We build UV-visible spectrophotometers for teaching, quality-control and research laboratories.
We need the part between the power boards and our spectrograph: the lamp assembly, the means of blocking the light, and the holder for the sample cell.

1. Volume: 1,000 a year.
2. One beam covering 190 to 1100 nm, no wider than 7 mm at the cell.
3. Standard cells, 12.5 x 12.5 x 45 mm, with the beam 15 mm above the cell's foot. At least 8 mm must stand out to grip. Leave room for a flow cell's tubes at the top and a stirrer drive, 16 mm wide and 5 mm high, below.
4. One hand movement locks the cell, with at most 10 N at the finger and 15 N on the glass. The control survives a 50 N shove at either end of its travel.
5. The holder comes off without tools for cleaning and returns within 0.1 mm.
6. The instrument must be able to take a dark reading, and one with light below about 420 nm blocked. Each state holds without power.
7. Service staff change a lamp or the light-blocking unit with one screwdriver and no alignment.
8. Spills go to a hose of 7 mm bore. If it blocks, 10 ml must stay contained. Users wipe with water or 70% ethanol.
9. Spectrograph: three M6 threads in one upright face. Looking along the light, from the beam: 16 mm left, 46.5 up; 48.5 left, 37.5 down; 15.5 right, 37.5 down. It needs a 50 mm opening on the beam.
10. Supplies: deuterium lamp, 90 V, 30 W; tungsten lamp, 6 V, 5 W; two reversible 12 V outputs on a 2 x 5 ribbon. Lamp plugs have three and four ways at 6.35 mm.
11. At most 40 W into the instrument's fan air; 0 to 50 °C ambient.
12. Within 300 x 300 x 160 mm and 4 kg, lying in foam blocks. The sample bay is open for 100 mm along the beam.
13. Upper-middle price: pay for optical accuracy, save elsewhere.
14. We have machining, sheet-metal and assembly shops, and regular suppliers of castings, mouldings, springs, finishes, circuit boards and catalogue optics.

The designer's answer:

**1. What has to stay in line**

The lamps, the cell and the spectrograph must share one axis, and three things on that axis get removed: lamps, shutter and cell holder. Each therefore needs a machined seat that puts it back without adjustment. The other loads are small: 35 W of lamp heat, a 50 N shove on the clamp's lever, and about 300 N from a finger-tight M5 screw (0.3 N m / (0.2 x 5 mm)).

**2. Two lamps on one axis**

Side-by-side lamps need a half-mirror, which wastes about half of each lamp's light, or a moving mirror, which shows only one lamp at a time. I use a shine-through deuterium bulb with the tungsten capsule 37 mm behind it. A relay lens of 8 mm focal length images the filament onto the deuterium arc, so both act as one source. A fused-silica lens of 25 mm focal length makes the light roughly parallel and passes 190 nm. A 4 mm stop beside it limits the beam. In line, the bench is 268 mm long, inside the 300 mm allowed.

**3. One casting carries the axis**

A base plate with bolted uprights puts a joint between lamps and spectrograph, and each joint must be set. At 1,000 a year a gravity die is worthwhile, so floor, uprights and lamp house are one A356 casting.
- The floor is 6 mm thick. The upright walls have 1° of draft, and machined faces 1.2 mm of stock.
- It is milled from four sides. The lens bores, 21, 20.7 and 19 mm, are cut in line from the far end. A shoulder there sets the source lens; the end face sets the relay lens, through its tube's flange.
- Seven fins above and below the lamps give about 0.06 m². At an assumed 20 W/m²K, 35 W raises them about 29 K above the fan air.

**4. Lamps that need no alignment in the field**

Each bulb is aligned, lit, in a turned aluminium ring and potted in silicone. The ring's face sets depth, its spigot centres it, and one 3 mm pin between the rings sets the rotation of both. Two M3 screws hold each lamp. A PPS cap covers the deuterium lamp's live pins.

**5. Dark and filtered readings**

A filter wheel needs a motor and a position sensor. A spring-return solenoid draws current for as long as it holds one of its states. I use two bistable rotary actuators, each swinging a moulded paddle 21° between solder-pin stops.
- The discs are 15.4 mm across. At rest their edges stand 9.7 mm from the beam's axis.
- The paddles run in two planes with 1 mm of air between them, so they can pass. One carries a GG420 glass filter.
- The magnet holds 0.3 N mm. Even 1 g hung wholly at the disc gives 0.01 N x 15.5 mm = 0.15 N mm.
- Actuators, paddles and board form one module on one M3 screw. A foot on the frame's ledge keeps it square.

**6. Clamping glass without wedging it**

A cam that presses the cell directly is simple, but 10 N on a 41.5 mm lever is 415 N mm. With a 2.25 mm cam rise over 80° that is about 260 N on the glass. Here a spring plate does the pressing, and the cam only pulls the jaw back.
- Lever up: the cam's round holds the jaw open by 3.3°.
- Lever down: the cam's flat leaves the jaw's hook 0.47 mm free, so only the spring acts. I estimate 4 N.
- A leaf spring pushes the cell sideways against the other reference wall.
- A lug on the lever stops in a groove in the body. A ball in the lug drops into a dimple at each end, under about 9 N (6.6 N/mm x 1.33 mm).

**7. A holder that returns to its place**

Two dowels in holes need clearance, and it shows as shift. A cone, a slot and a flat under the holder sit on three 6 mm ball studs. Both thumb screws pull inside the studs' triangle, so neither lifts a seat. The slot's 0.05 mm of play, 52 mm from the cone, moves the cell by at most 0.06 mm. In the slot and on the flat, the studs bear with 3 mm flat tops, at no more than 300 N / 7.1 mm² = 42 MPa.

**8. Where a spill goes**

Liquid runs off the pocket's floor onto the foot plate, then through its 20 mm hole and a 10 mm hole in the base onto a moulded polypropylene tray. Its floor falls 1 in 100 to a sump and a drain spigot. Collars round studs and screws stand 0.5 mm above the rim, so a full tray overflows before it leaks onto the frame. The tray lies loose and lifts out after the holder.

**Making the pieces at 1,000 a year**

- Frame and holder base: gravity die cast, milled, painted with seats masked. They need draft, fillets and stock.
- Holder body, jaw, lever: milled from 6061-T6 and anodised, with inside corners that suit stock cutters. The body is hard anodised because journals and the detent ball run on it.
- Rings, studs, lens cell, relay tube, cam shaft, thumb screws: turned. Seat and spigot of a lamp ring come from one chucking.
- Foot plate: laser cut, with its small holes drilled.
- Spring plate and leaf: laser cut from hard 301 strip, then bent.
- Tray, cap, actuator block, paddles, shaft caps: injection moulded. Only the block needs a slide.
- Detent spring: coiled from stainless wire. Shutter board: etched FR4.
- Bought: bulbs, lenses, retaining rings, filter, actuators, connectors, pins, ball and screws.

**Order of assembly**

1. Press studs, key pin and lens cell into the frame. Fit the source lens, then the relay tube with its lens.
2. Pot the bulbs in their rings, fit the cap, screw both lamps in and click the leads into their plugs.
3. Build the shutter module and screw it to its lug.
4. Lay the tray over the studs.
5. Build the holder: heel pin, leaf, jaw with pivot and cam shaft, jaw stop, spring plate, lever, foot plate, base.
6. Seat the holder and tighten the thumb screws.

**Check against the brief**

1. Volume: the processes suit 1,000 a year.
2. Wavelengths: lamps and lenses are chosen for 190 to 1100 nm; output to be tested. Beam under 7 mm: estimated below 6, to be tested.
3. Beam 15 mm above the cell's foot: met nominally; the stack from frame to pocket is to be measured. Grip: met, 9.5 mm. Tubes: met, a notch 8 mm wide and 5 deep. Stirrer drive: met, 19.4 x 6.2 mm.
4. One movement: met, the lever turns 80°. Finger force: about 5 N estimated, to be tested. Force on glass: about 4 N estimated, to be tested. 50 N shove: met by calculation. The lug takes 50 x 41.5 / 8 = 259 N and bends at about 84 MPa; the lever's 4.4 x 3.4 mm neck sees about 115 MPa. The alloy yields near 276.
5. Removal without tools: met, two thumb screws. Return within 0.1 mm: 0.06 mm by calculation with the slot's nominal play. It is met only if the tolerances of slot and stud add no more than 0.04 mm to that play, so the drawings must hold them to this.
6. Dark and filtered readings: met, a 15.4 mm disc covers the beam, and the other carries the GG420 filter. Held without power: met, 0.15 N mm against the magnet's 0.3 N mm.
7. One screwdriver: met, two screws a lamp and one for the shutter. No alignment: the seats leave nothing to adjust, but how well the light repeats after a change isn't shown and must be measured.
8. Hose: met, 8 mm spigot. Blocked drain: met, the sump's flat part alone holds 75 x 34 x 5.5 mm = 14 ml. Water and ethanol: polypropylene, stainless steel and anodised aluminium suit both. The paint's type isn't set yet, and must be one that 70% ethanol doesn't soften.
9. Spectrograph face and opening: met, three M6 threads at the places given and a 50 mm bore on the beam.
10. Supplies and plugs: met, bulbs for 90 V, 30 W and 6 V, 5 W, 12 V actuators that reverse with polarity, a 2 x 5 ribbon, and three and four ways at 6.35 mm.
11. Heat: met, 35 W. Temperatures at 50 °C ambient: to be tested.
12. Size: met, about 268 x 264 x 144 mm with leads and ribbon. Mass: estimated below 3.6 kg, to be weighed. Open bay: met, 118 mm between the tray's splash walls.
13. Cost: not costed; pieces, dies and moulds have yet to be priced.
14. Shops and suppliers: met.

Trade-offs I accept:
- If power fails during a reading, the shutter stays open. When power returns, the deuterium lamp would shine ultraviolet into the open sample bay, so at every start the power board must first pulse the shutter shut and only then strike that lamp. That board is not part of this bench, and release waits until it is set to do so.
- The relay lens comes out only after the tungsten lamp.
- Bleach would attack the anodising, so the user must be told.

Not accepted, but open: the spring plate works hard with the lever up. Before release, the bending stress in its legs must be worked out and its life tested.

design.py (build123d, millimetres) builds the pieces and their assembly, and ends with product, the parts list, where each made piece names the folder of its shop programs. Its other words: bodies: what moves as one, the first standing still; joins: how the copies of a body hold; joints: a tree, each at 0 in the pose drawn; after: joints that move first; holds_by: the pair that keeps a setting, or hand, or load; flexible: thin and springy; stops: copies that meet at the end of a range; followers: pushed along until they touch; springs: their two ends; cables: drawn only; order: each copy with the way it comes from, and how far; show: about six seconds of the product at work; stands: false if it is held, hung or bolted down; mounted: what a wall, door or bench holds; comes_out: pulls right out; bends: pressed aside as the other moves; part_of: the larger machine; in_place: wound, tied or threaded where it sits; yearly: how many are made in a year; spec: the ratings, loads, sizes and flows of such a product. Part 1 of 2:

FILE: design.py
"""Optical bench of a diode-array spectrophotometer: lamp house, shutter, spill tray and cuvette holder. The beam runs along -X."""
from functools import cache
from math import asin, atan2, cos, degrees, hypot, radians, sin, sqrt, tan

from build123d import *


beam_z = 86
draft = 1
lean = tan(radians(draft))
stock = 1.2  # on the machined faces of the castings
clear_m2, clear_m25, clear_m3 = 2.1, 2.9, 3.4
dowel_press = 0.01  # dowel holes are reamed so much under size

# Frame
frame_front, frame_back, frame_bottom = -96, 60, 10
floor_z, wall, edge_r = 28, 6, 1.5
box_x, box_wall_x, box_rim_x, box_top, heel_r = -68, -76, -99.5, 135.5, 12
shelf_z, keel_y = 47, (-52, 20)
notch_x, notch_y = -84.5, (-75, -23.5)
boss_d, boss_x, bosses = 13, -100.5, [(-16, 132.5), (-48.5, 48.5), (15.5, 48.5)]  # spectrograph face, M6
port_d, port_step, port_step_x = 50, 1.5, -71.5
rib_x, wall_x, wall_back_x, wall_top, gusset_x = 64.5, 78.5, 85.5, 115, 95.5
rib_t, rib_top_x, gusset_z = 9.5, 74, 78
lug_y, lug_t, lug_x, lug_top, lug_hole_x = -28.7, 3.8, 75, 141, 81
cove_r, lug_cove_r = 2.5, 1  # the small one leaves room for the shutter's disc
fin_x, fin_pitch, fin_tip, fin_draft = 93.5, 11, 3.2, 2.5
fin_reach = [50, 50, 50, 50, 50, 50, 33]  # above and below the beam
fin_roots = [18, 22, 25, 23, 19, 16, 15]  # floor of the gap before each fin
house_front, house_back, seat_y, seat_half = -32, 43, -37, 26
beam_bore, tube_bore, house_end = 19, 21, 161.5  # bored in line from the far end
cell_room = tube_bore - 0.3  # down to the lens cell's shoulder
pad_z, pad_w, pad_x, pad_y = 29.5, 15, (-31, 33), (-65.5, 48.5)
thumb_screws = [(12.5, -61.5), (3, 47)]
studs = [(-25, 49.5), (27, 49.5), (13, -68.5)]  # both thumb screws pull inside their triangle
chassis_holes = [(x, y) for x in (-42, 42) for y in (-80, 34)]
stud_d, stud_shank, stud_press, stud_shank_l, ball_h, ball_flat = 6, 5, 0.03, 7, 12.5, 3
stud_h = ball_h + sqrt(stud_d ** 2 - ball_flat ** 2) / 2
earth_at = (25, 9.5)  # M4 in the lamp house's end, for the instrument's earth lead
tap_depth, hole_depth = 9, 11
seat_r, seat_from, lug_face_z = 24, 121, 121

# Lamps and lenses
uv_x, uv_bore, uv_depth, uv_screw_r = 110, 33, 74, 20
uv_ring_d, uv_ring_t, spigot_l, spigot_play = 47, 3, 4, 0.06
uv_bulb_d, uv_ring_bore = 28, 30  # silicone fills the gap: room to align the arc, and for the ring's growth
cap_d, cap_h, cap_wall, cap_bay = 43, 9, 1.5, 7
vis_x, vis_bore, vis_depth, vis_screw_r = 147, 14, 74, 11
vis_ring_d, vis_ring_t, vis_flat = 29, 4, 12
vis_bulb_d, vis_glass, pinch_l, pinch_t, vis_pins = 9, 12, 7, 3, 4  # G4 capsule: its glass reaches 12 each way from the filament
stem_d, stem_bore, stem_l, vis_lead_d = 12.5, 10.5, 30, 1.8  # the ring's stem carries the capsule to the beam
lamp_bores = [(uv_x, uv_bore, uv_depth), (vis_x, vis_bore, vis_depth)]
key_x, key_d, key_depth, key_notch = 133.3, 3, 6.2, 3.2
sleeve_end, lead_pitch, plug_h = 21, 6.35, 28
uv_plug, vis_plug = Location((94, -107, 0), (0, 0, 30)), Location((142, -100, 0), (0, 0, 95))
lens_d, lens_seat, lens_clear = 12.7, 12.9, 11
sm05, sm05_pitch, retainer_t = 13.6, 0.635, 1.7  # SM05 lens thread and retaining ring
source_lens, relay_lens = (2, 3.9), (1.6, 7.5)  # thick at the edge and in the middle
source_x, relay_x = 87.7, 139  # their flat faces, at their focal distances
cell_nose, cell_flange, cell_flange_d, cell_press = 5, 2, 20.4, 0.04
beam_stop, stop_recess = 4, 0.5  # the beam stays under 6 across, and passes the spring plate untouched
tube_nose, tube_flange, tube_flange_d, tube_play, thread_l = 7, 4, 34, 0.05, 3.5
tube_screws = [(10, 10), (-10, -10)]
tube_l, bulb_at = house_end - relay_x, relay_x - vis_x
glue_gap, seat_gap = 0.06, 0.2

# Tray
tray_half, tray_front, tray_back, rim_z, rim_w = 56.5, -117, 134.5, 39.5, 8
wing_half, wing_front, wing_back, wing_z = 61.5, -96, 74, 45
tray_floor, tray_wall, step_y, fall = 33.5, 2.5, 69, 0.01  # the floor falls 1 in 100 to its step
gutter_x, gutter_w, gutter_from = 35, 5, -50
collar_bore, collar_wall, collar_top = 7, 1.2, rim_z + 0.5  # round studs and thumb screws
tray_feet = [(x, pad_y[0]) for x in (-25, 27)]
sump_z, sump_x, sump_y = 27, 27, 92
drain, drain_d, drain_bore = (-14, 115), 8, 5  # spigot for soft waste hose of 7 bore
ramp_x, ramp_w, ramp_y = (-40.5, 44.5), 6.5, (-95, -83, -77)
clip_at = (-29.5, 128.5)

# Holder base and foot plate
base_z, base_t, base_size, base_at, base_r, base_wall = 38, 11, (87, 133), (2, -9.5), 12, 5
land_h, sink_d = 0.5, 7
bay_d, bay_h, slot_l, slot_w, well_drain = 11, 3.3, 2, stud_d + 0.05, 10
pilot_d, pilot_h = 3, 8.5  # under the cone's point
flat_seat = pad_z + stud_h - base_z
apex = pad_z + ball_h + stud_d / 2 / sin(radians(45)) - base_z
foot_z = base_z + base_t + land_h
foot_size, foot_x, foot_t, foot_r = (67, 43), 3, 5, 4
foot_screws = [(-26, 0), (31.5, -17), (31.5, 17)]
stir_x, stir_d = -2.5, 20
knob_d, knob_t, neck_d, neck_l, thumb_l, thumb_thread, knob_seat = 19, 5, 13, 7.5, 26, 10, 10

# Holder body; heights count from its underside
body_z = foot_z + foot_t
body_x, body_half, body_h, body_r = (-7.5, 26.7), 14.6, 52, 3
beam_h = beam_z - body_z
pocket_x, pocket_w, pocket_floor = -2.6, 12.8, beam_h - 15  # standard cuvette 12.5 x 12.5 x 45, beam 15 above its floor
channel_x, channel_half = 9, 8.2
plate_x, plate_span = 24, (7.5, 50.5)
shaft_x, shaft_d, pivot_h, cam_h, notch_w = 21, 6, 11, 42, 6.1
window_half, window_h, exit_d = 9.7, 6.2, 10
cuvette_x = pocket_x + 12.5 / 2
wall_mid = (body_half + channel_half) / 2
body_screw_x = 16.2
gully_d, gully_h = 8, 5
relief_r, lead_in = 3, 3.5
guide_w, ramp_angle = 2.4, 15  # a rib beside the side leaf and a ramp below it lead the cuvette to the floor
heel_d, heel_h, heel_gap, floor_end = 2.5, 4, 12.95, 14.2  # a pin keeps the cuvette's foot in its place
heel_x = pocket_x + heel_gap + heel_d / 2

# Clamp
jaw_w, jaw_t, jaw_tilt, jaw_boss, jaw_hole = 16, 5.3, 3.3, 4.7, 7
jaw_stop, jaw_stop_d = (19.1, 47), 2.5  # takes a knock on the cuvette, which would bend the spring plate; it is punched through to free the jaw
jaw_nick = (5, 7, 3)  # below the top, long, wide
jaw_knee = (-6.1, 11)  # set back below here, so that it presses the cuvette's middle
cam_d, cam_flat, cam_half, flat_half, journal_d = 7, 1.25, 8.1, 8.3, shaft_d - 0.03
cam_rise = cam_h - pivot_h
jaw_face = pocket_x + 12.5 - shaft_x
hook_x = cam_d / 2 - cam_rise * sin(radians(jaw_tilt))
jaw_swing = jaw_tilt + degrees(asin((hook_x - cam_flat) / cam_rise))
lever_y, lever_w, lever_l, lever_hub, pad_l, pad_wide = 17.5, 4.4, 41.5, 5, 20, 11
lever_droop, lever_swing = 8, 80
cross_d, cross_l, cross_z, cross_angle = 2, 10, -lever_w / 2, 45  # spring pin through lever and shaft
stop_r, stop_lead, stop_d, stop_l, stop_slot, stop_depth = 8, 15, 5, 3.9, 5.2, 1.2  # the lever's lug and its groove
lug_at = tuple(Vector(-stop_r, 0).rotate(Axis.Z, -stop_lead))[:2]
ball_d, ball_bore, ball_floor = 3, 3.1, 1 - lever_w  # detent in the lug: about 4 N at the thumb's pad
dimple_r, dimple_past = 1.5, 0.25  # the dimples lie past both ends, so that the ball presses the lever on its stops
ball_sink = dimple_r - dimple_past - ball_d / 2 * (sqrt(2) - 1)
ball_z = lever_y - body_half + stop_depth + ball_sink - ball_d / 2
spring_d, spring_wire, spring_coils, spring_free = 2.9, 0.5, 6, 6.8  # 9 N in a dimple, 13 N between
spring_l = ball_z - ball_floor - sqrt(ball_d ** 2 - (spring_d - 2 * spring_wire) ** 2) / 2
plate_t, plate_h, bar_h, tongue_w, tongue_angle, tongue_r = 0.4, (8, 46.5), (15.3, 20), 11, 28, 2  # tongue
tongue_root, tongue_l, tongue_set, aperture = 23, 15.3, 12.5, (6.5, 8.5)  # its set gives the preload
waist_y, waist_h, slot_r = 11.5, (26, 28.5), 2.9  # the legs narrow, so that the slots beside the tongue end in a wide round
aperture_rise = 0.5  # the opening sinks onto the beam's axis as the jaw closes
leaf_t, leaf_w, leaf_r, leaf_runs, leaf_bends = 0.1, 8.5, 1, (6.5, 7, 7.19), (20, -40)  # a bow, its tip on the wall
leaf_h, leaf_screw_h = 29.5, 32.5
leaf_x = pocket_x + guide_w + 0.1 + leaf_w / 2  # the rib keeps it from turning

# Shutter
board_x, board_t, board_y, board_z, board_step = 72.4, 1.6, (-27, 33.5), (99, 139.5), (-21, 122)
block_x = board_x + board_t
block_y, block_half, block_t, block_wall, arm_room = (-26, 25.5), 8, 16, 2, 5
axle_y, axle_z, axle_d, axle_flat = 15.5, 131, 2, 0.7
coil_w, coil_t, coil_pin, coil_r = 12, 9, 4.5, 1.2  # a drawn can with round corners
room_r = block_wall / 2  # in the block's inside corners
pegs, peg_d = [(0, -4.5), (23.6, 0)], 2.5
paddle_d, paddle_t, hub_d, hub_l, filter_d, filter_t, recess = 15.4, 1.5, 5, 4, 12.5, 1, 0.5
paddle_l = hypot(axle_y, axle_z - beam_z)
paddle_rest, paddle_in = 2, degrees(atan2(axle_y, axle_z - beam_z))
flat_turn = (paddle_in - paddle_rest) / 2  # of the shaft's flats in the hub: the stroke lies evenly about the solenoid's dead centre
hub_z = 0.5
rest_pin_z, beam_pin_z, spare_hole_z, pin_d = 101.5, 105, 108, 1.5
header_at, header_pitch = (30, 130.5), 2.54  # IDC connector, 2 x 5
diode_pins = [(u, v) for v in (3.8, 0) for u in (-3.81, 3.81)]
dome_d, dome_h = 9.5, 2.4
insert_d, insert_l, insert_hole = 4, 4, 7.5  # M3 heat-set insert
block_boss, block_foot = 13, (0.5, 10.5)  # the foot stands on the lug's ledge and sets the block square
socket = Plane((134, -50, 117.5), (0.3, -0.8, -0.5), (-0.9, -0.1, -0.4))
ribbon_w, ribbon_t, crimp_h = 12.7, 0.9, 4
ribbon_route = [((79, 38, 131), (0, -0.1, 1)), ((83, 40, 133.5), (-0.2, -0.5, 0.8)), ((88, 37, 138), (-0.3, -0.8, 0.4)), ((95, 31, 140), (-0.5, -0.8, 0.1)), ((106, 20, 140), (-0.7, -0.7, 0)),
                ((117, 8, 140), (-0.7, -0.7, 0)), ((126, -2, 140), (-0.8, -0.5, 0.3)), ((131, -12, 138), (-0.5, -0.2, 0.8)), ((133, -22, 134), (0, -0.4, 0.9)),
                ((132, -31, 127), (0.1, -0.6, 0.8)), ((130, -39, 121), (-0.1, -0.6, 0.8))]  # its middle, and the way across it

MIN = (Align.CENTER, Align.CENTER, Align.MIN)


def rectangle(x0, x1, y0, y1, r=0):
    with BuildSketch() as s:
        with Locations(((x0 + x1) / 2, (y0 + y1) / 2)):
            RectangleRounded(x1 - x0, y1 - y0, r) if r else Rectangle(x1 - x0, y1 - y0)
    return s.sketch


def outline(*corners):
    """A polygon through (x, y) or (x, y, radius)."""
    with BuildSketch() as s:
        Polygon(*[c[:2] for c in corners], align=None)
        for x, y, r in (c for c in corners if c[2:] and c[2]):
            fillet(s.vertices().sort_by_distance((x, y, 0))[0], r)
    return s.sketch


def hollow(plane, sketch, depth, root=0, angle=draft):
    """A room that opens with draft from its floor on the plane."""
    with BuildPart() as p:
        with BuildSketch(plane):
            add(sketch)
        extrude(amount=depth, taper=-angle)
        if root:
            fillet(p.faces().sort_by(Axis(plane.origin, plane.z_dir))[0].edges(), root)
    return p.part


def rod(plane, places, d, length, taper=0):
    with BuildPart() as p:
        with BuildSketch(plane):
            with Locations(*places):
                Circle(d / 2)
        extrude(amount=length, taper=taper)
    return p.part


def turned(*profile):
    with BuildPart() as p:
        with BuildSketch(Plane.XZ):
            add(outline(*profile))
        revolve(axis=Axis.Z)
    return p.part


def sharp_edges(part):
    normals = {}
    for face in part.faces():
        for edge in face.edges():
            normals.setdefault(edge, []).append(face.normal_at(edge @ 0.5))
    return ShapeList(edge for edge, n in normals.items() if len(n) == 2 and n[0].get_angle(n[1]) > 20)


def between(y0, y1, top=lug_top + 1, r=0):
    """The drafted room from y0 to y1, as measured at the frame's underside."""
    inset = (top - frame_bottom) * lean
    with BuildPart() as p:
        with BuildSketch(Plane.YZ):
            add(outline((y0, frame_bottom), (y1, frame_bottom), (y1 - inset, top, r), (y0 + inset, top, r)))
        extrude(amount=200, both=True)
    return p.part


def cast_wall(section, room, r=edge_r):
    """One wall of the frame: a section along the beam, trimmed to its room, with rounded edges."""
    with BuildPart() as p:
        with BuildSketch(Plane.XZ):
            add(outline(*section))
        extrude(amount=120, both=True)
        add(room, mode=Mode.INTERSECT)
        if r:
            fillet(sharp_edges(p.part), r)
    return p.part


def outer_bay():
    """The room under the lamp house, where the wall's draft runs the other way."""
    y0, y1, low = seat_y - 7, house_back + 4, beam_z - 200
    with BuildPart() as p:
        with BuildSketch(Plane.XZ):
            add(outline((wall_back_x - 200 * lean, low), (400, low), (400, beam_z), (wall_back_x, beam_z)))
        extrude(amount=100, both=True)
        with BuildSketch(Plane.YZ):
            add(outline((y0 - 11, low), (y1 + 11, low), (y1, beam_z), (y0, beam_z)))
        extrude(amount=400, mode=Mode.INTERSECT)
    return p.part


def lamp_cores():
    return [rod(Plane.XZ.offset(-seat_y - depth + 2), [(x, beam_z)], bore - 3 - 2 * depth * lean, 150, -draft)
            for x, bore, depth in lamp_bores]


def chassis_pins():
    """Cored holes by which the casting is bolted down for milling."""
    return rod(Plane.XY.offset(floor_z - wall), chassis_holes, 6.6, wall, 2)


def fin_comb():
    """The upper half of the lamp house, seen from the front."""
    def half(reach, height):
        return fin_tip / 2 + (reach - height) * tan(radians(fin_draft))

    comb = [(wall_back_x - 3, 0), (wall_back_x - 3, fin_roots[0])]
    for k, (reach, before, after) in enumerate(zip(fin_reach, fin_roots, fin_roots[1:] + [0])):
        x = fin_x + k * fin_pitch
        far = x if after else house_end + stock - fin_tip / 2  # the last fin is faced
        comb += [(x - half(reach, before), before, 2), (x - fin_tip / 2, reach, 1.4), (far + fin_tip / 2, reach, 1.4), (far + half(reach, after), after, 2 if after else 0)]
    return outline(*comb[::-1])


def house_sides(height):
    """Where the lamp house's sloping front and back lie, at a height above the beam."""
    tip = fin_reach[0] + 1
    return seat_y + (house_front - seat_y) * (height - seat_half) / (tip - seat_half), house_back + 4 * (1 - height / tip)


def make_lamp_house():
    tip, peak = fin_reach[0] + 1, seat_y - stock - 0.5
    with BuildPart() as p:
        with BuildSketch(Plane.XZ):
            add(fin_comb())
        extrude(amount=60, both=True)
        with BuildSketch(Plane.YZ):
            add(outline(*[(y, 0) for y in house_sides(0)], (house_back, tip), (house_front, tip)))
        extrude(amount=200, mode=Mode.INTERSECT)
        fillet([e for e in sharp_edges(p.part) if e.center().Z > 0.1 and e.center().X > wall_back_x - 2.9], 1)
        with BuildSketch(Plane.YZ):
            add(outline((peak - 9, 0), (peak, 0), (peak + tip * lean, tip), (peak - 9, tip)))
        extrude(amount=200, mode=Mode.SUBTRACT)
        mirror(about=Plane.XY)
        with BuildSketch(Plane.YZ.offset(fin_x)):  # notch in the first fin
            add(outline((-9, tip - 12, 2), (10, tip - 12, 2), (11, tip), (-10, tip)))
        extrude(amount=fin_pitch / 2, both=True, mode=Mode.SUBTRACT)
    return p.part.moved(Location((0, 0, beam_z)))


def box_section():
    rise = (box_top - frame_bottom) * lean
    return [(box_rim_x, frame_bottom, heel_r), (box_x, frame_bottom), (box_x - rise, box_top), (box_rim_x + rise, box_top)]


def blended_boss(y, z, face):
    """A boss that runs along a wall of the box, coved into the wall's upper face."""
    with BuildPart() as p:
        with BuildSketch(Plane.YZ.offset(box_rim_x + 4)) as s:
            add(rectangle(y - 13, y + 13, face - 2, face))
            with Locations((y, z)):
                Circle(boss_d / 2 + 0.1)
            fillet([v for v in s.vertices() if abs(v.Y - face) < 0.01 and abs(v.X - y) < boss_d / 2], 7)
        extrude(amount=box_x - box_rim_x - 7.5, taper=-draft)
        split(bisect_by=Plane((box_x - 3.5, 0, box_top - 0.5), z_dir=(1, 0, 0.5)), keep=Keep.BOTTOM)
    return p.part


def make_box_upright():
    """The spectrograph's side: an open box with a shelf, a notch and three bosses."""
    left = Plane((box_wall_x, 0, 0), (0, -1, 0), (-1, 0, 0))  # its x is -Y
    with BuildPart() as p:
        add(cast_wall(box_section(), between(frame_front, frame_back, box_top, 4)))
        for z0, z1, side in ((shelf_z + wall, box_top - wall - 0.5, 8), (0, shelf_z - 0.5, 7)):
            add(hollow(left, rectangle(side - frame_back, -frame_front - side, z0, z1, 3), 30, 2.5), mode=Mode.SUBTRACT)
        add([blended_boss(y, z, face - 0.6) for (y, z), face in zip(bosses, (box_top, shelf_z + wall, shelf_z + wall))])
        add(hollow(Plane.XY.offset(box_top - 10), rectangle(-120, notch_x, *notch_y, 3), 15), mode=Mode.SUBTRACT)
        for y in keel_y:  # ribs under the shelf
            room = hollow(left.offset(-3), rectangle(-y - 3.2, -y + 3.2, 0, shelf_z + 10), 30, angle=-1.5)
            add(cast_wall([(box_wall_x + 2, frame_bottom + 2), (box_wall_x + 2, shelf_z + 3), (box_rim_x + 4, shelf_z + 3), (box_rim_x + 6, frame_bottom + 3, 10)], room))
        add(rod(Plane.YZ.offset(boss_x - stock), bosses, boss_d, 8, -draft))
        with BuildSketch(Plane.XY.offset(box_top - wall)):  # the top wall flares out to its boss
            y = bosses[0][0]
            add(outline((box_rim_x + 5, y), (box_rim_x + 5, y + 34), (boss_x - stock, y + 10), (boss_x - stock, y)))
        extrude(amount=wall, taper=draft)
        add(rod(left, [(0, beam_z)], port_d - 2 * stock, -12, draft), mode=Mode.SUBTRACT)
    return p.part


def make_floor():
    """The floor, with the coves that join it to the uprights, and the holder's pads."""
    with BuildPart() as p:
        add(cast_wall([(box_x - 6, frame_bottom), (wall_x + 4, frame_bottom), (wall_x + 4, floor_z + 8), (wall_x + 2, floor_z + 8, 1.8), (wall_x, floor_z, 4),
                       (box_x, floor_z, 5), (box_x - 2, floor_z + 8, 1.8), (box_x - 6, floor_z + 8)], between(frame_front + 0.1, frame_back - 0.1)))
        with BuildSketch(Plane.XY.offset(floor_z)):
            for y in pad_y:
                add(rectangle(*pad_x, y - pad_w / 2, y + pad_w / 2, 5))
        extrude(amount=pad_z + stock - floor_z, taper=2)
    return p.part


def make_lamp_upright():
    """A wall with two end ribs and the shutter's lug."""
    def back(z):
        return wall_back_x - (z - beam_z) * lean

    foot = (lug_top - frame_bottom) * lean
    lug = (lug_y - lug_t - 0.5 - foot, lug_y + stock + foot)
    with BuildPart() as p:
        add(cast_wall([(wall_x, frame_bottom), (back(frame_bottom), frame_bottom), (back(wall_top), wall_top), (wall_x + (wall_top - frame_bottom) * lean, wall_top)], between(frame_front + 3, frame_back - 3)))
        for y in (frame_front, frame_back - rib_t):
            add(cast_wall([(rib_x, frame_bottom), (gusset_x, frame_bottom), (back(gusset_z), gusset_z), (back(wall_top), wall_top), (rib_top_x, wall_top)], between(y, y + rib_t)))
        add(cast_wall([(rib_x, frame_bottom), (back(frame_bottom), frame_bottom), (back(lug_top), lug_top), (lug_x, lug_top)], between(*lug)))
        with BuildPart():  # coves between wall and ribs
            with BuildSketch(Plane.XY.offset(frame_bottom + 6)):
                add(rectangle(wall_x - 3, wall_x + 3, frame_front + 5, frame_back - 5))
            extrude(amount=wall_top - frame_bottom - 8)
            for y0, y1, r in ((frame_front + rib_t, lug[0], cove_r), (lug[1], frame_back - rib_t, lug_cove_r)):
                bay = outline((50, y0 - 0.1), (wall_x + 0.1, y0 - 0.1, r), (wall_x + 0.1, y1 + 0.1, cove_r), (50, y1 + 0.1))
                add(hollow(Plane.XY.offset(frame_bottom), bay, wall_top), mode=Mode.SUBTRACT)
        add(outer_bay(), mode=Mode.SUBTRACT)
    return p.part


@cache
def make_frame_casting():
    ribs = [frame_front + 4, *keel_y, frame_back - 4]
    with BuildPart() as p:
        add([make_floor(), make_box_upright(), make_lamp_upright(), make_lamp_house()])
        add([*lamp_cores(), chassis_pins()], mode=Mode.SUBTRACT)
        for y0, y1 in zip(ribs, ribs[1:]):  # ribbed underside
            add(hollow(Plane.XY.offset(floor_z - wall).reverse(), rectangle(box_x - 1, wall_x, -y1 + 3, -y0 - 3, 4), 15, 3, 2), mode=Mode.SUBTRACT)
    return p.part


def lamp_screws():
    return [(x, beam_z + way * r) for x, r in ((uv_x, uv_screw_r), (vis_x, vis_screw_r)) for way in (1, -1)]


def make_frame():
    seat, pad, end = Plane.XZ.offset(-seat_y), Plane.XY.offset(pad_z), Plane(along_x(house_end, 0, beam_z))
    with BuildPart() as p:
        add(make_frame_casting())
        with BuildSketch(pad):
            add(rectangle(-40, 45, frame_front, frame_back))
        extrude(amount=5, mode=Mode.SUBTRACT)
        with BuildSketch(Plane.XY.offset(lug_face_z)):
            add(rectangle(rib_x, wall_back_x + 1, lug_y, lug_y + 5))
        extrude(amount=30, mode=Mode.SUBTRACT)
        with BuildSketch(seat):
            add(rectangle(seat_from, house_end + 5, beam_z - 40, beam_z + 40))
            with Locations((uv_x, beam_z)):
                Circle(seat_r)
        extrude(amount=5, mode=Mode.SUBTRACT)
        split(bisect_by=Plane.YZ.offset(boss_x), keep=Keep.TOP)
        split(bisect_by=Plane.YZ.offset(house_end), keep=Keep.BOTTOM)
        for x, bore, depth in lamp_bores:
            add([rod(seat, [(x, beam_z)], bore, -spigot_l - 4), rod(seat, [(x, beam_z)], bore - 0.5, -depth)], mode=Mode.SUBTRACT)
        add([rod(seat, lamp_screws(), 3, -tap_depth), rod(seat, [(key_x, beam_z)], key_d - dowel_press, -key_depth),
             rod(end, tube_screws, 3, -tap_depth), rod(end, [earth_at], 4, -tap_depth)], mode=Mode.SUBTRACT)
        for d, x in ((tube_bore, uv_x), (cell_room, source_x), (beam_bore, wall_x)):
            add(rod(end, [(0, 0)], d, x - house_end), mode=Mode.SUBTRACT)
        add([rod(Plane.YZ.offset(boss_x), bosses, 6, 2 * tap_depth), rod(Plane.YZ.offset(box_wall_x - 1), [(0, beam_z)], port_d, 12),
             rod(Plane.YZ.offset(port_step_x), [(0, beam_z)], port_d + 2 * port_step, 5)], mode=Mode.SUBTRACT)
        add([rod(pad, studs, stud_shank, -hole_depth), rod(pad, thumb_screws, 5, -hole_depth)], mode=Mode.SUBTRACT)
        lug = Plane.XZ.offset(lug_t - lug_y)
        add([rod(lug, [(lug_hole_x, axle_z)], clear_m3, -lug_t), rod(lug, [(lug_hole_x, axle_z)], 6, 2)], mode=Mode.SUBTRACT)
    return p.part


def make_stud():
    """Its ball locates; the flat on top bears the clamping load without denting the base."""
    r, shank = stud_d / 2, (stud_shank + stud_press) / 2
    with BuildPart() as p:
        add(turned((0, -stud_shank_l), (stud_shank / 2 - 0.3, -stud_shank_l), (shank, 0.6 - stud_shank_l), (shank, 0), (r, 0), (r, ball_h), (0, ball_h)))
        with Locations((0, 0, ball_h)):
            Sphere(r, arc_size1=0, align=MIN)
        split(bisect_by=Plane.XY.offset(stud_h), keep=Keep.BOTTOM)
    return p.part


def lens_mouth(nose):
    """From a mount's nose in to the ledge on which the lens lies."""
    return [(sm05 / 2, nose), (sm05 / 2, nose - thread_l), (lens_seat / 2, nose - thread_l), (lens_seat / 2, 0), (lens_clear / 2, 0)]


def make_lens_cell():
    """Pressed into the frame up to its flange; the lens comes out toward the sample."""
    r, flange = (beam_bore + cell_press) / 2, cell_flange_d / 2
    return turned(*lens_mouth(cell_nose), (lens_clear / 2, -stop_recess), (beam_stop / 2, -stop_recess), (beam_stop / 2, -cell_flange),
                  (flange, -cell_flange), (flange, 0), (r, 0), (r, cell_nose - 0.8), (r - 0.4, cell_nose))


def make_relay_tube():
    """Its flange sets the lens and closes the lamp house; the tungsten lamp stands in its cross hole."""
    r, flange, end = (tube_bore - tube_play) / 2, tube_flange_d / 2, -tube_l - tube_flange
    with BuildPart() as p:
        add(turned(*lens_mouth(tube_nose), (lens_clear / 2, bulb_at), (0, bulb_at), (0, end), (flange - 0.3, end), (flange, end + 0.3), (flange, -tube_l),
                   (r, -tube_l), (r, tube_nose - 0.5), (r - 0.5, tube_nose)))
        add([rod(Plane.YZ.offset(-r), [(0, bulb_at)], vis_bore - 0.5, 2 * r), rod(Plane.XY.offset(end), tube_holes(), clear_m3, tube_flange)], mode=Mode.SUBTRACT)
    return p.part


def tube_holes():
    return [(y, -z) for y, z in tube_screws]


def make_lens(edge, middle):
    with BuildPart() as p:
        with BuildSketch(Plane.XZ):
            with BuildLine():
                Polyline((0, middle), (0, 0), (lens_d / 2, 0), (lens_d / 2, edge))
                TangentArc((0, middle), (lens_d / 2, edge), tangent=(1, 0))
            make_face()
        revolve(axis=Axis.Z)
    return p.part


def lens_height(edge, middle):
    """Where the retaining ring meets the curved face."""
    r = ((lens_d / 2) ** 2 + (middle - edge) ** 2) / (2 * (middle - edge))
    return middle - r + sqrt(r ** 2 - (lens_clear / 2) ** 2)


def make_retainer():
    with BuildPart() as p:
        add(turned((lens_clear / 2, 0), (sm05 / 2, 0), (sm05 / 2, retainer_t), (lens_clear / 2, retainer_t)))
        with Locations((0, 0, retainer_t)):  # spanner slots
            Box(sm05, 1, 1, mode=Mode.SUBTRACT)
    return p.part


def lamp_ring(d, t, spigot, bore, screw_r):
    """A flange on the frame's seat, and a spigot in its bore. The bulb is aligned in it, then potted."""
    r = (spigot - spigot_play) / 2
    with BuildPart() as p:
        add(turned((bore / 2, -spigot_l), (r - 0.4, -spigot_l), (r, 0.4 - spigot_l), (r, 0), (d / 2, 0), (d / 2, t - 0.3), (d / 2 - 0.3, t), (bore / 2, t)))
        add(rod(Plane.XY, [(0, screw_r), (0, -screw_r)], clear_m3, t), mode=Mode.SUBTRACT)
    return p.part


def make_deuterium_ring():
    with BuildPart() as p:
        add(lamp_ring(uv_ring_d, uv_ring_t, uv_bore, uv_ring_bore, uv_screw_r))
        with BuildSketch():  # notch for the key pin
            with Locations((key_x - uv_x + 2, 0)):
                SlotCenterToCenter(5, key_notch)
        extrude(amount=uv_ring_t, mode=Mode.SUBTRACT)
    return p.part


def make_tungsten_ring():
    with BuildPart() as p:
        add(lamp_ring(vis_ring_d, vis_ring_t, vis_bore, stem_bore, vis_screw_r))
        add(turned((stem_bore / 2, -stem_l), (stem_d / 2, -stem_l), (stem_d / 2, -spigot_l), (stem_bore / 2, -spigot_l)))
        with BuildSketch():  # the flat faces the key pin
            add(rectangle(-20, -vis_flat, -20, 20))
        extrude(amount=vis_ring_t, mode=Mode.SUBTRACT)
    return p.part


def make_lamp_cap():
    """Covers the deuterium bulb's pins. The lamp screws bear on the floors of its two bays."""
    reach, inner = uv_ring_d / 2, uv_screw_r - cap_bay / 2
    with BuildPart() as p:
        add(rod(Plane.XY, [(0, 0)], cap_d, cap_h, draft))
        with BuildSketch():
            Rectangle(cap_bay + 4 * cap_wall, 2 * reach)
            Circle(reach, mode=Mode.INTERSECT)
        extrude(amount=cap_h, taper=draft)
        with BuildSketch():
            Circle(cap_d / 2 - cap_wall)
            with PolarLocations(inner - cap_wall + 10, 2, 90):
                RectangleRounded(20, cap_bay + 2 * cap_wall, 4.9, mode=Mode.SUBTRACT)
        extrude(amount=cap_h - cap_wall, taper=draft, mode=Mode.SUBTRACT)
        with BuildSketch(Plane.XY.offset(cap_wall)):
            with PolarLocations(inner + 10, 2, 90):
                SlotOverall(20, cap_bay)
        extrude(amount=cap_h, taper=-draft, mode=Mode.SUBTRACT)
        add(cap_openings(), mode=Mode.SUBTRACT)
    return p.part


def cap_openings():
    """For the leads, four vents and the two screws."""
    with BuildPart() as p:
        with BuildSketch(Plane.XY.offset(cap_h)):
            SlotOverall(14, 7)
            with PolarLocations(cap_d / 2 - 3, 4, 45):
                Rectangle(1.6, 4.5)
        extrude(amount=-cap_wall)
        add(rod(Plane.XY, [(0, uv_screw_r), (0, -uv_screw_r)], clear_m3, cap_wall))
    return p.part


def make_deuterium_bulb():
    r, tip = uv_bulb_d / 2, uv_ring_t - 60
    with BuildPart() as p:
        add(turned((0, tip), (r, tip + 3, 5), (r, uv_ring_t), (12, uv_ring_t), (12, uv_ring_t + 6), (0, uv_ring_t + 6)))
        with BuildSketch(Plane.XY.offset(uv_ring_t + 6)):  # sleeve over the three leads
            SlotOverall(11.5, 5)
        extrude(amount=sleeve_end - uv_ring_t - 6)
    return p.part


def make_deuterium_potting():
    return turned((uv_bulb_d / 2, -spigot_l), (uv_ring_bore / 2, -spigot_l), (uv_ring_bore / 2, uv_ring_t), (uv_bulb_d / 2, uv_ring_t))


def make_tungsten_bulb():
    """A capsule with its flat pinch, and sleeved leads on its pins."""
    r, foot = vis_bulb_d / 2, seat_y + vis_glass
    with BuildPart() as p:
        add(turned((0, seat_y - vis_glass), (r, seat_y - vis_glass, 4), (r, foot - pinch_l, 2), (0, foot - pinch_l)))
        with BuildSketch(Plane.XY.offset(foot)):
            SlotOverall(vis_bulb_d - 1, pinch_t)
        extrude(amount=-pinch_l - 2)
        add(rod(Plane.XY.offset(foot), [(vis_pins / 2, 0), (-vis_pins / 2, 0)], vis_lead_d, vis_ring_t - foot))
    return p.part


def make_tungsten_potting():
    with BuildPart() as p:
        add(rod(Plane.XY.offset(vis_ring_t), [(0, 0)], stem_bore, -vis_ring_t - stem_l))
        add(make_tungsten_bulb(), mode=Mode.SUBTRACT)
    return p.part


def make_lamp_plug(ways):
    length = ways * lead_pitch + 1.5
    with BuildPart() as p:
        Box(length, 7.5, plug_h - 12, align=MIN)
        with Locations((0, 0, plug_h - 12)):
            with GridLocations(lead_pitch, 0, ways, 1):
                Cylinder(3.4, 12, align=MIN)
            Box(length, 5, 10, align=MIN)
            with GridLocations(length + 5, 0, 2, 1):  # latches
                Box(1.5, 5, 20)
            Box(length + 5, 5, 2)
            with GridLocations(0, 9, 1, 2):
                Box(length - 7, 2.5, 9)
    return p.part


def tub(x0, x1, y0, y1, z0, z1, grow=0, r=1.5):
    """A block that widens upward, measured at the rim; grow gives the outside of its wall."""
    out = grow - (rim_z - z0 + grow) * lean
    return hollow(Plane.XY.offset(z0 - grow), rectangle(x0 - out, x1 + out, y0 - out, y1 + out, r + out), z1 - z0 + grow)


def dip(x0, x1, ramp, z0, z1, grow):
    """A dip in the tray's floor: it falls from ramp[0] to ramp[1], and is flat from there to ramp[2]."""
    with BuildPart() as p:
        add(tub(x0, x1, ramp[0], ramp[2], z0, z1 + 0.5 - grow / 2, grow, 1.5 if x1 - x0 > 10 else 0.5))
        split(bisect_by=Plane((0, ramp[1], z0), (1, 0, 0), (0, z1 - z0, ramp[1] - ramp[0])).offset(-grow), keep=Keep.TOP)
    return p.part


def floor_at(y):
    return tray_floor + fall * (step_y - y)


def falling(x0, x1, y0, y1, z1, grow=0, sunk=0, r=1.5):
    """A tub whose bottom follows the floor's fall."""
    with BuildPart() as p:
        add(tub(x0, x1, y0, y1, tray_floor - sunk - 0.5, z1, grow, r))
        split(bisect_by=Plane((0, step_y, tray_floor - sunk - grow), (1, 0, 0), (0, fall, 1)), keep=Keep.TOP)
    return p.part


def tray_dips(grow=0):
    return [dip(rim_w - tray_half, sump_x, (wing_back + 1, sump_y, tray_back - rim_w), sump_z, tray_floor - 1, grow),
            *[dip(x - ramp_w / 2, x + ramp_w / 2, ramp_y, floor_at(ramp_y[0]) - 3, floor_at(ramp_y[0]), grow) for x in ramp_x],
            falling(gutter_x - gutter_w / 2, gutter_x + gutter_w / 2, gutter_from, step_y + 1, tray_floor + 2 - grow, grow, 1, 0.5)]


def tray_opening():
    """Where the frame passes through the skirt."""
    with BuildPart() as p:
        with BuildSketch(Plane.YZ):
            add(outline((wing_front - 2.5, -1), (wing_back + 2.5, -1), *[(y, floor_at(y) - tray_wall) for y in (wing_back + 0.5, wing_front - 0.5)]))
        extrude(amount=100, both=True)
    return p.part


def front_seat(d):
    """Round the front stud and the thumb screw behind it."""
    with BuildSketch() as s:
        SlotCenterPoint((Vector(studs[2]) + Vector(thumb_screws[0])) / 2, studs[2], d)
    return s.sketch


def seats(d):
    with BuildSketch() as s:
        add(front_seat(d))
        with Locations(*studs[:2], thumb_screws[1]):
            Circle(d / 2)
    return s.sketch


def collars():
    with BuildPart() as p:
        with BuildSketch(Plane.XY.offset(tray_floor - 0.5)) as s:
            add(seats(collar_bore + 2 * collar_wall + 0.3))
        for z in (collar_top, pad_z):
            extrude(s.sketch, z - tray_floor + 0.5, taper=draft)
    return p.part


def collar_holes():
    with BuildPart() as p:
        with BuildSketch(Plane.XY.offset(pad_z)):
            add(seats(collar_bore + 0.2))
        extrude(amount=collar_top - pad_z, taper=0.5)
    return p.part


def make_tray():
    """It lies loose on the frame's pads, located by the studs, and lifts out once the holder is off."""
    under, inner = tray_floor - tray_wall - 0.5, tray_half - rim_w
    with BuildPart() as p:
        with BuildSketch():
            add(rectangle(-tray_half, tray_half, tray_front, tray_back, 2))
        extrude(amount=rim_z, taper=draft)
        fillet(p.faces().sort_by(Axis.Z)[-1].edges(), 0.8)
        with BuildSketch():
            add(rectangle(tray_wall - tray_half, tray_half - tray_wall, tray_front + tray_wall, tray_back - tray_wall, 1))
        extrude(amount=rim_z - tray_wall, taper=draft, mode=Mode.SUBTRACT)
        with BuildPart() as wings:  # the wide middle, with a splash wall at each upright
            with BuildSketch(Plane.XY.offset(under)):
                add(rectangle(-wing_half, wing_half, wing_front, wing_back))
            extrude(amount=wing_z - under, taper=draft)
            fillet(wings.edges().filter_by(Axis.X).group_by(Axis.Z)[-1], 5)
            add(tub(tray_wall - wing_half, wing_half - tray_wall, tray_front, tray_back, rim_z, wing_z), mode=Mode.SUBTRACT)
        add(tray_opening(), mode=Mode.SUBTRACT)
        add(tub(-inner, inner, wing_back - tray_wall, tray_back - rim_w, tray_floor - 1, rim_z - 1, tray_wall))
        add(falling(-inner - 3.5, inner + 3.5, tray_front + rim_w, wing_front, rim_z - 1, tray_wall))
        add(tray_dips(tray_wall))
        add([falling(tray_wall - wing_half, wing_half - tray_wall, wing_front + tray_wall, wing_back - tray_wall, wing_z),
             falling(-inner - 4.8, inner + 4.8, tray_front + rim_w, 0, wing_z),
             tub(-inner, inner, step_y, tray_back - rim_w, tray_floor - 1, wing_z), *tray_dips()], mode=Mode.SUBTRACT)
        add(collars())  # they stand on the pads, and rise above the rim into the holder's base
        add(collar_holes(), mode=Mode.SUBTRACT)
        with BuildSketch(Plane.XY.offset(pad_z)):
            with Locations(*tray_feet):
                SlotOverall(8, 1.4)
        extrude(amount=tray_floor - pad_z, taper=-draft)
        with Locations((*drain, sump_z)):
            add(turned((0, -1), (9, -1), (drain_d / 2 + 0.2, -7), (drain_d / 2, -18), (0, -18)))
            add(turned((0, 0), (7, 0), (drain_bore / 2 - 0.2, -5), (drain_bore / 2, -18), (0, -18)), mode=Mode.SUBTRACT)
        x, y = clip_at  # notch in the rim
        add(tub(x - 3.5, x + 3.5, y - 4, y + 2.5, rim_z - 1.4, wing_z), mode=Mode.SUBTRACT)
    return p.part


def base_hollow():
    (x, _), (w, _) = base_at, base_size
    return hollow(Plane.XY.offset(base_t - base_wall).reverse(), rectangle(x - w / 2 + base_wall + 0.5, x + w / 2 - base_wall - 0.5, 10 - thumb_screws[1][1], -thumb_screws[0][1] - 10, 6), base_t, 3, 3)


def make_base_casting():
    with BuildPart() as p:
        with BuildSketch(Plane.XY.offset(-stock)):
            with Locations(base_at):
                RectangleRounded(*base_size, base_r)
        extrude(amount=base_t + stock, taper=2)
        fillet(p.faces().sort_by(Axis.Z)[-1].edges(), 2)
        with BuildSketch(Plane.XY.offset(base_t)):
            with Locations((foot_x, 0)):
                RectangleRounded(foot_size[0] - 0.5, foot_size[1] - 0.5, foot_r)
        extrude(amount=land_h + stock, taper=2)
        add(base_hollow(), mode=Mode.SUBTRACT)
    return p.part


def make_base():
    """A cone, a slot and a flat take the three ball studs, each in a bay over the tray's collar."""
    cone, slot, _ = studs
    with BuildPart() as p:
        add(make_base_casting())
        split(bisect_by=Plane.XY, keep=Keep.TOP)
        split(bisect_by=Plane.XY.offset(base_t + land_h), keep=Keep.BOTTOM)
        extrude(seats(bay_d), bay_h, mode=Mode.SUBTRACT)
        with Locations((*cone, bay_h)):
            Cone(apex - bay_h, 0, apex - bay_h, align=MIN, mode=Mode.SUBTRACT)
        with BuildSketch():
            add(front_seat(bay_d))
            with Locations(slot):
                SlotCenterToCenter(slot_l, slot_w)
        extrude(amount=flat_seat, mode=Mode.SUBTRACT)
        add([rod(Plane.XY, [cone], pilot_d, pilot_h), rod(Plane.XY, thumb_screws, 6, base_t), rod(Plane.XY.offset(knob_seat), thumb_screws, knob_d - 1, 2),
             rod(Plane.XY, foot_screws, 2.5, base_t + land_h), rod(Plane.XY, [(stir_x, 0)], well_drain, base_t + land_h)], mode=Mode.SUBTRACT)
    return p.part


def make_thumb_screw():
    """Its rim is knurled, its tip threaded M5."""
    top, r = neck_l + knob_t, knob_d / 2
    return turned((0, -thumb_l), (1.9, -thumb_l), (2.5, 0.6 - thumb_l), (2.5, 0), (neck_d / 2, 0), (neck_d / 2, neck_l),
                  (r - 0.5, neck_l), (r, neck_l + 0.5), (r, top - 0.5), (r - 0.5, top), (0, top))


def body_screws():
    return [(body_screw_x, y) for y in (-wall_mid, wall_mid)]


def make_foot_plate():
    with BuildPart() as p:
        with BuildSketch():
            with Locations((foot_x, 0)):
                RectangleRounded(*foot_size, foot_r)
        extrude(amount=foot_t)
        add([rod(Plane.XY, [(stir_x, 0)], stir_d, foot_t), rod(Plane.XY, foot_screws, clear_m25, foot_t), rod(Plane.XY, body_screws(), clear_m3, foot_t)], mode=Mode.SUBTRACT)
        with Locations(*body_screws()):
            Cone(sink_d / 2, 0, sink_d / 2, align=MIN, mode=Mode.SUBTRACT)
    return p.part


def pocket_walls(recess=False):
    """Seen along the beam: two walls with lead-ins; beyond the rib, the one at -Y is recessed for the leaf."""
    half, over, foot = pocket_w / 2, body_h + 8, leaf_h - 0.5
    ramp = [(-channel_half, foot, relief_r + 0.1), (-half, foot - (channel_half - half) / tan(radians(ramp_angle)))]
    rib = [(-channel_half, body_h), (-half, body_h - lead_in)]
    return outline((-half, pocket_floor), (half, pocket_floor), (half, body_h - lead_in), (channel_half, body_h), (channel_half, over), (-channel_half, over), *(ramp if recess else rib))


def jaw_room():
    return rectangle(-channel_half, channel_half, pocket_floor, body_h + 8, relief_r + 0.1)


def pocket_reliefs():
    """They clear the cuvette's corners."""
    return [(way * (channel_half - 0.2 - relief_r), pocket_floor + relief_r - 0.4) for way in (1, -1)]


def stop_track(past):
    """The way of the lever's lug on the body, run on past both ends."""
    more = degrees(past / stop_r)
    with BuildLine() as track:
        CenterArc((shaft_x, cam_h), stop_r, 180 + lever_droop - stop_lead - more, lever_swing + 2 * more)
    return track.edge()


def stop_groove():
    with BuildSketch() as s:
        SlotArc(stop_track((stop_d - stop_slot) / 2), stop_slot)
    return s.sketch


def dimples():
    return [tuple(stop_track(dimple_past) @ t)[:2] for t in (0, 1)]


def make_body():
    (x0, x1), rear = body_x, Plane.XZ.offset(-body_half)
    with BuildPart() as p:
        with BuildSketch():
            add(outline((x0, -body_half, body_r), (x1, -body_half), (x1, body_half), (x0, body_half, body_r)))
            add(rectangle(floor_end, x1, -channel_half, channel_half), mode=Mode.SUBTRACT)
        extrude(amount=body_h)
        with BuildSketch(Plane.YZ.offset(channel_x)):
            add(jaw_room())
        extrude(amount=floor_end - channel_x, mode=Mode.SUBTRACT)
        with BuildSketch(Plane.XZ):  # the spring plate's seat, and notches for pivot pin and cam shaft
            add(rectangle(plate_x, x1, *plate_span))
            with Locations(*[(shaft_x + 5, h) for h in (pivot_h, cam_h)]):
                SlotCenterToCenter(10, notch_w)
        extrude(amount=body_half, both=True, mode=Mode.SUBTRACT)
        with BuildSketch(Plane.YZ.offset(pocket_x)):
            add(pocket_walls())
            with Locations(*pocket_reliefs()):
                Circle(relief_r)
        extrude(amount=floor_end - pocket_x, mode=Mode.SUBTRACT)
        with BuildSketch(Plane.YZ.offset(pocket_x + guide_w)):
            add(pocket_walls(recess=True))
        extrude(amount=channel_x - pocket_x, mode=Mode.SUBTRACT)
        with BuildSketch(Plane.YZ.offset(x0)):  # room for a stirrer under the pocket
            add(rectangle(-window_half, window_half, -10, window_h, 3.2))
        extrude(amount=floor_end - x0, mode=Mode.SUBTRACT)
        with BuildSketch(rear):  # a gully for a flow cell's tubes
            with Locations((cuvette_x, body_h)):
                SlotOverall(2 * gully_h, gully_d, rotation=90)
        extrude(amount=body_half / 2 + 2, mode=Mode.SUBTRACT)
        with BuildSketch(rear):
            add(stop_groove())
        extrude(amount=stop_depth, mode=Mode.SUBTRACT)
        with Locations(rear.offset(stop_depth)), Locations(*dimples()):
            Cone(dimple_r, 0, dimple_r, align=MIN, mode=Mode.SUBTRACT)
        add([rod(Plane.YZ.offset(x0), [(0, beam_h)], exit_d, pocket_x - x0), rod(Plane.XY, body_screws(), 3, 8), rod(Plane.XY, [(heel_x, 0)], heel_d - dowel_press, pocket_floor),
             rod(Plane.YZ.offset(plate_x), [(-wall_mid, beam_h), (wall_mid, beam_h)], 2.5, -7),
             rod(rear, [jaw_stop], jaw_stop_d - dowel_press, body_half),
             rod(rear, [(leaf_x, leaf_screw_h)], 4.5, body_half),  # for the screwdriver
             rod(Plane.XZ.offset(channel_half), [(leaf_x, leaf_screw_h)], 2, 4.5)], mode=Mode.SUBTRACT)
    return p.part


def jaw_corners():
    """About its pivot, face upright. The cam pulls on the hook at the top; the spring presses behind the face."""
    top, back, lip = body_h - pivot_h, jaw_face + jaw_t, body_x[1] - shaft_x
    x, y = jaw_knee
    return [(x, -jaw_boss), (jaw_boss, -jaw_boss, jaw_boss - 0.2), (jaw_boss, jaw_boss, jaw_boss - 0.2), (x + 4, jaw_boss, 3.1), (back, y + 5, 3.1), (back, cam_rise + 7.5, 3.1),
            (hook_x, cam_rise + 7.5, 3.1), (hook_x, cam_rise - 4), (hook_x + 2.2, cam_rise - 4), (hook_x + 2.2, top - 4.5, 3.1), (lip, top - 1.5), (lip, top),
            (jaw_face, top), (jaw_face, y), (x, y, 3.1)]


def make_jaw():
    face = Plane.YZ.offset(jaw_face)
    with BuildPart() as p:
        with BuildSketch():
            add(outline(*jaw_corners()))
            Circle((shaft_d - dowel_press) / 2, mode=Mode.SUBTRACT)
        extrude(amount=jaw_w / 2, both=True)
        add(rod(face, [(beam_h - pivot_h, 0)], jaw_hole, jaw_t), mode=Mode.SUBTRACT)
        with BuildSketch(face):
            with Locations((body_h - pivot_h - jaw_nick[0], 0)):
                SlotOverall(jaw_nick[1], jaw_nick[2], rotation=90)
        extrude(amount=1, mode=Mode.SUBTRACT)
    return p.part


def cross_hole():
    """Where the spring pin enters the cam shaft."""
    way = Vector(1, 0, 0).rotate(Axis.Z, lever_droop + lever_swing + cross_angle)
    return Plane(way * journal_d / 2 + (0, 0, cross_z - lever_y), z_dir=-way)


def make_cam_shaft():
    """Its flat faces +X; the lever sits on the -Z end."""
    r, cam, end = journal_d / 2, cam_half, -lever_y - lever_w
    with BuildPart() as p:
        add(turned((0, end), (r - 0.4, end), (r, end + 0.4), (r, -cam), (cam_d / 2, -cam), (cam_d / 2, cam), (r, cam), (r, body_half - 0.9), (r - 0.4, body_half - 0.5), (0, body_half - 0.5)))
        with BuildSketch(Plane.XZ):
            add(rectangle(cam_flat, cam_d, -flat_half, flat_half))
        extrude(amount=cam_d, both=True, mode=Mode.SUBTRACT)
        add(rod(cross_hole().offset(-1), [(0, 0)], cross_d, journal_d + 2), mode=Mode.SUBTRACT)
    return p.part


def lever_outline():
    return outline((lever_hub, lever_hub, lever_hub - 0.1), (-lever_l, 4), (-lever_l, 1.5), (pad_l - lever_l, 1, 12), (lever_hub, -6.7, lever_hub - 0.1))


def lever_hole():
    """Where the spring pin enters the hub; it can be punched right through."""
    way = Vector(1, 0, 0).rotate(Axis.Z, cross_angle)
    return Plane(way * lever_hub + (0, 0, cross_z), z_dir=-way)


def make_lever():
    with BuildPart() as p:
        with BuildSketch():
            add(lever_outline())
            Circle(shaft_d / 2, mode=Mode.SUBTRACT)
        extrude(amount=-pad_wide)
        with BuildSketch(Plane.XY.offset(-lever_w)):  # only the thumb's pad keeps the full width
            add(rectangle(pad_l - lever_l, 10, -10, 10))
        extrude(amount=-pad_wide, mode=Mode.SUBTRACT)
        add(rod(Plane.XY, [lug_at], stop_d, stop_l))
        add([rod(Plane.XY.offset(ball_floor), [lug_at], ball_bore, stop_l - ball_floor), rod(lever_hole().offset(-1), [(0, 0)], cross_d, cross_l + 4)], mode=Mode.SUBTRACT)
    return p.part


def make_detent_spring():
    r = spring_d / 2
    return turned((r - spring_wire, 0), (r, 0), (r, spring_l), (r - spring_wire, spring_l))


def bent(start, runs, bends, r, t, width):
    """A strip along +Y with its underside on z = 0; a positive bend folds up."""
    with BuildPart() as p:
        with BuildLine(Plane.YZ) as middle:
            line = Line((start, t / 2), (start + runs[0], t / 2))
            for run, angle in zip(runs[1:], bends):
                arc = JernArc(line @ 1, line % 1, r + t / 2, angle)
                line = Line(arc @ 1, arc @ 1 + (arc % 1) * run)
        with BuildSketch(Plane.XZ.offset(-start)):
            with Locations((0, t / 2)):
                Rectangle(width, t)
        sweep(path=middle.wire())
    return p.part


def plate_corners():
    """Two legs close the body's notches; the bar between them carries the tongue."""
    (low, high), outer, inner = plate_h, body_half - 0.3, channel_half + 0.4
    right = [(inner, bar_h[0], 0.8), (inner, low, 0.8), (outer, low, 0.8), (outer, high, 0.8), (inner, high, 0.8),
             (inner, waist_h[1], 0.8), (waist_y, waist_h[0], slot_r), (waist_y, bar_h[1], slot_r), (tongue_w / 2, bar_h[1], slot_r)]
    return right, [(-x, y, r) for x, y, r in right[::-1]]


def tongue_plane():
    """The tongue's underside, from the end of its bend."""
    a = radians(tongue_angle)
    return Plane((0, tongue_root + tongue_r * sin(a), tongue_r * (cos(a) - 1)), (1, 0, 0), (0, sin(a), cos(a)))


def aperture_at():
    return (beam_h + aperture_rise - tongue_plane().origin.Y) / cos(radians(tongue_angle))

def make_spring_plate():
    right, left = plate_corners()
    with BuildPart() as p:
        with BuildSketch():
            add(outline(*right, (tongue_w / 2, tongue_root), (-tongue_w / 2, tongue_root), *left))
        extrude(amount=plate_t)
        add(rod(Plane.XY, [(-wall_mid, beam_h), (wall_mid, beam_h)], clear_m25, plate_t), mode=Mode.SUBTRACT)
        add(bent(tongue_root - 0.1, (0.1, tongue_l), (-tongue_angle,), tongue_r, plate_t, tongue_w))
        with BuildSketch(tongue_plane()):
            with Locations((0, aperture_at())):
                SlotOverall(aperture[1], aperture[0], rotation=90)
        extrude(amount=1, both=True, mode=Mode.SUBTRACT)
    return p.part


def make_side_leaf():
    with BuildPart() as p:
        add(bent(0, leaf_runs, leaf_bends, leaf_r, leaf_t, leaf_w))
        add(rod(Plane.XY, [(0, leaf_screw_h - leaf_h)], clear_m2, leaf_t), mode=Mode.SUBTRACT)
    return p.part


def coil_pins():
    return [(way * (axle_y + coil_pin), v) for way in (1, -1) for v in (coil_pin, -coil_pin)]


def header_pins():
    return [((i - 0.5) * header_pitch, (2 - k) * header_pitch) for k in range(5) for i in range(2)]


def stop_pins():
    return [(axle_y, rest_pin_z - axle_z), (-axle_y, rest_pin_z - axle_z), (0, beam_pin_z - axle_z)]


def board_corners():
    (y0, y1), (z0, z1), (y, z) = board_y, board_z, board_step
    return [(y, z0 - axle_z), (y1, z0 - axle_z), (y1, z1 - axle_z), (y0, z1 - axle_z), (y0, z - axle_z), (y, z - axle_z, 1)]


def board_holes():
    return [([(axle_y, 0), (-axle_y, 0)], axle_d + 0.5), (pegs, peg_d + 0.1), ([(u, spare_hole_z - axle_z) for u in (axle_y, -axle_y)], 1)]


def make_shutter_board():
    with BuildPart() as p:
        with BuildSketch():
            add(outline(*board_corners()))
        extrude(amount=board_t)
        header = [(header_at[0] + u, header_at[1] - axle_z + v) for u, v in header_pins()]
        add([rod(Plane.XY, places, d, board_t) for places, d in [*board_holes(), (coil_pins() + header, 1), (diode_pins, 1.1), (stop_pins(), pin_d + 0.1)]], mode=Mode.SUBTRACT)
    return p.part


def block_rooms():
    """What the mould's core forms: the paddles' room, two coil seats and the diodes' room."""
    deep, half, far = block_t - block_wall, coil_w / 2 + 0.05, axle_y + coil_w / 2 + 0.05
    rooms = [(arm_room, 6, far, -block_half - 2), (arm_room, -far, -6, -block_half - 2),
             (deep, far - 2 * half, far, -half), (deep, -far, 2 * half - far, -half), (deep, -7.5, 7.5, -2.6)]
    with BuildPart() as p:
        for depth, x0, x1, y0 in rooms:
            add(hollow(Plane.XY.offset(depth).reverse(), Rot(180, 0, 0) * rectangle(x0, x1, y0, half, coil_r), depth, room_r, 0.5 if depth == deep else 3.5))
    return p.part


def boss_rooms():
    """What the mould's slide forms: the insert's hole, and a pocket that cores the foot."""
    with BuildPart() as p:
        with BuildSketch(Plane.YZ.offset(lug_y)):
            add(rectangle(-7.2, -3.7, block_foot[0] + block_wall, block_foot[1] - 1.5, coil_r))
        extrude(amount=insert_l + 0.5, taper=draft)
        fillet(p.faces().sort_by(Axis.X)[-1].edges(), room_r)
        add(rod(Plane.YZ.offset(lug_y), [(0, lug_hole_x - block_x)], insert_d, insert_hole))
    return p.part


def make_actuator_block():
    with BuildPart() as p:
        with BuildSketch():
            add(rectangle(*block_y, -block_half, block_half, 0.5))
        extrude(amount=block_t, taper=0.5)
        with BuildSketch(Plane.YZ.offset(lug_y)):
            add(rectangle(lug_face_z - axle_z, 0, *block_foot))
            with Locations((0, lug_hole_x - block_x)):
                Circle(block_boss / 2)
        extrude(amount=block_y[0] - lug_y + 0.5)
        add([block_rooms(), boss_rooms()], mode=Mode.SUBTRACT)
        add(hollow(Plane.XY.offset(block_wall), rectangle(-4.2, 4.2, -block_half - 2, -4.6, coil_r), block_t, room_r), mode=Mode.SUBTRACT)
        add(rod(Plane.XY, pegs, peg_d, -board_t - 0.6))
    return p.part


def make_solenoid():
    with BuildPart() as p:
        Box(coil_w, coil_w, coil_t, align=MIN)
        fillet(p.edges().filter_by(Axis.Z) + p.edges().group_by(Axis.Z)[-1], coil_r)
        add(rod(Plane.XY, [(coil_pin, coil_pin), (coil_pin, -coil_pin)], 0.8, -arm_room - board_t - 1))
        add(rod(Plane.XY, [(0, 0)], axle_d + 0.06, coil_t - 1), mode=Mode.SUBTRACT)
    return p.part


def hub_hole():
    """Two flats, so that the solenoid is the same either way up."""
    with BuildSketch() as s:
        Circle((axle_d + glue_gap) / 2)
        Rectangle(2 * axle_d, 2 * axle_flat + glue_gap, rotation=flat_turn, mode=Mode.INTERSECT)
    return s.sketch


def make_solenoid_shaft():
    """The paddle's hub seats on the shoulder at the end of the flats."""
    with BuildPart() as p:
        add(rod(Plane.XY.offset(coil_t - 1.1), [(0, 0)], axle_d, -coil_t - arm_room - board_t + 0.5))
        with BuildSketch(Plane.XY.offset(hub_z + hub_l - arm_room)):
            add([rectangle(-2, 2, axle_flat, 2), rectangle(-2, 2, -2, -axle_flat)])
        extrude(amount=-10, mode=Mode.SUBTRACT)
    return p.part
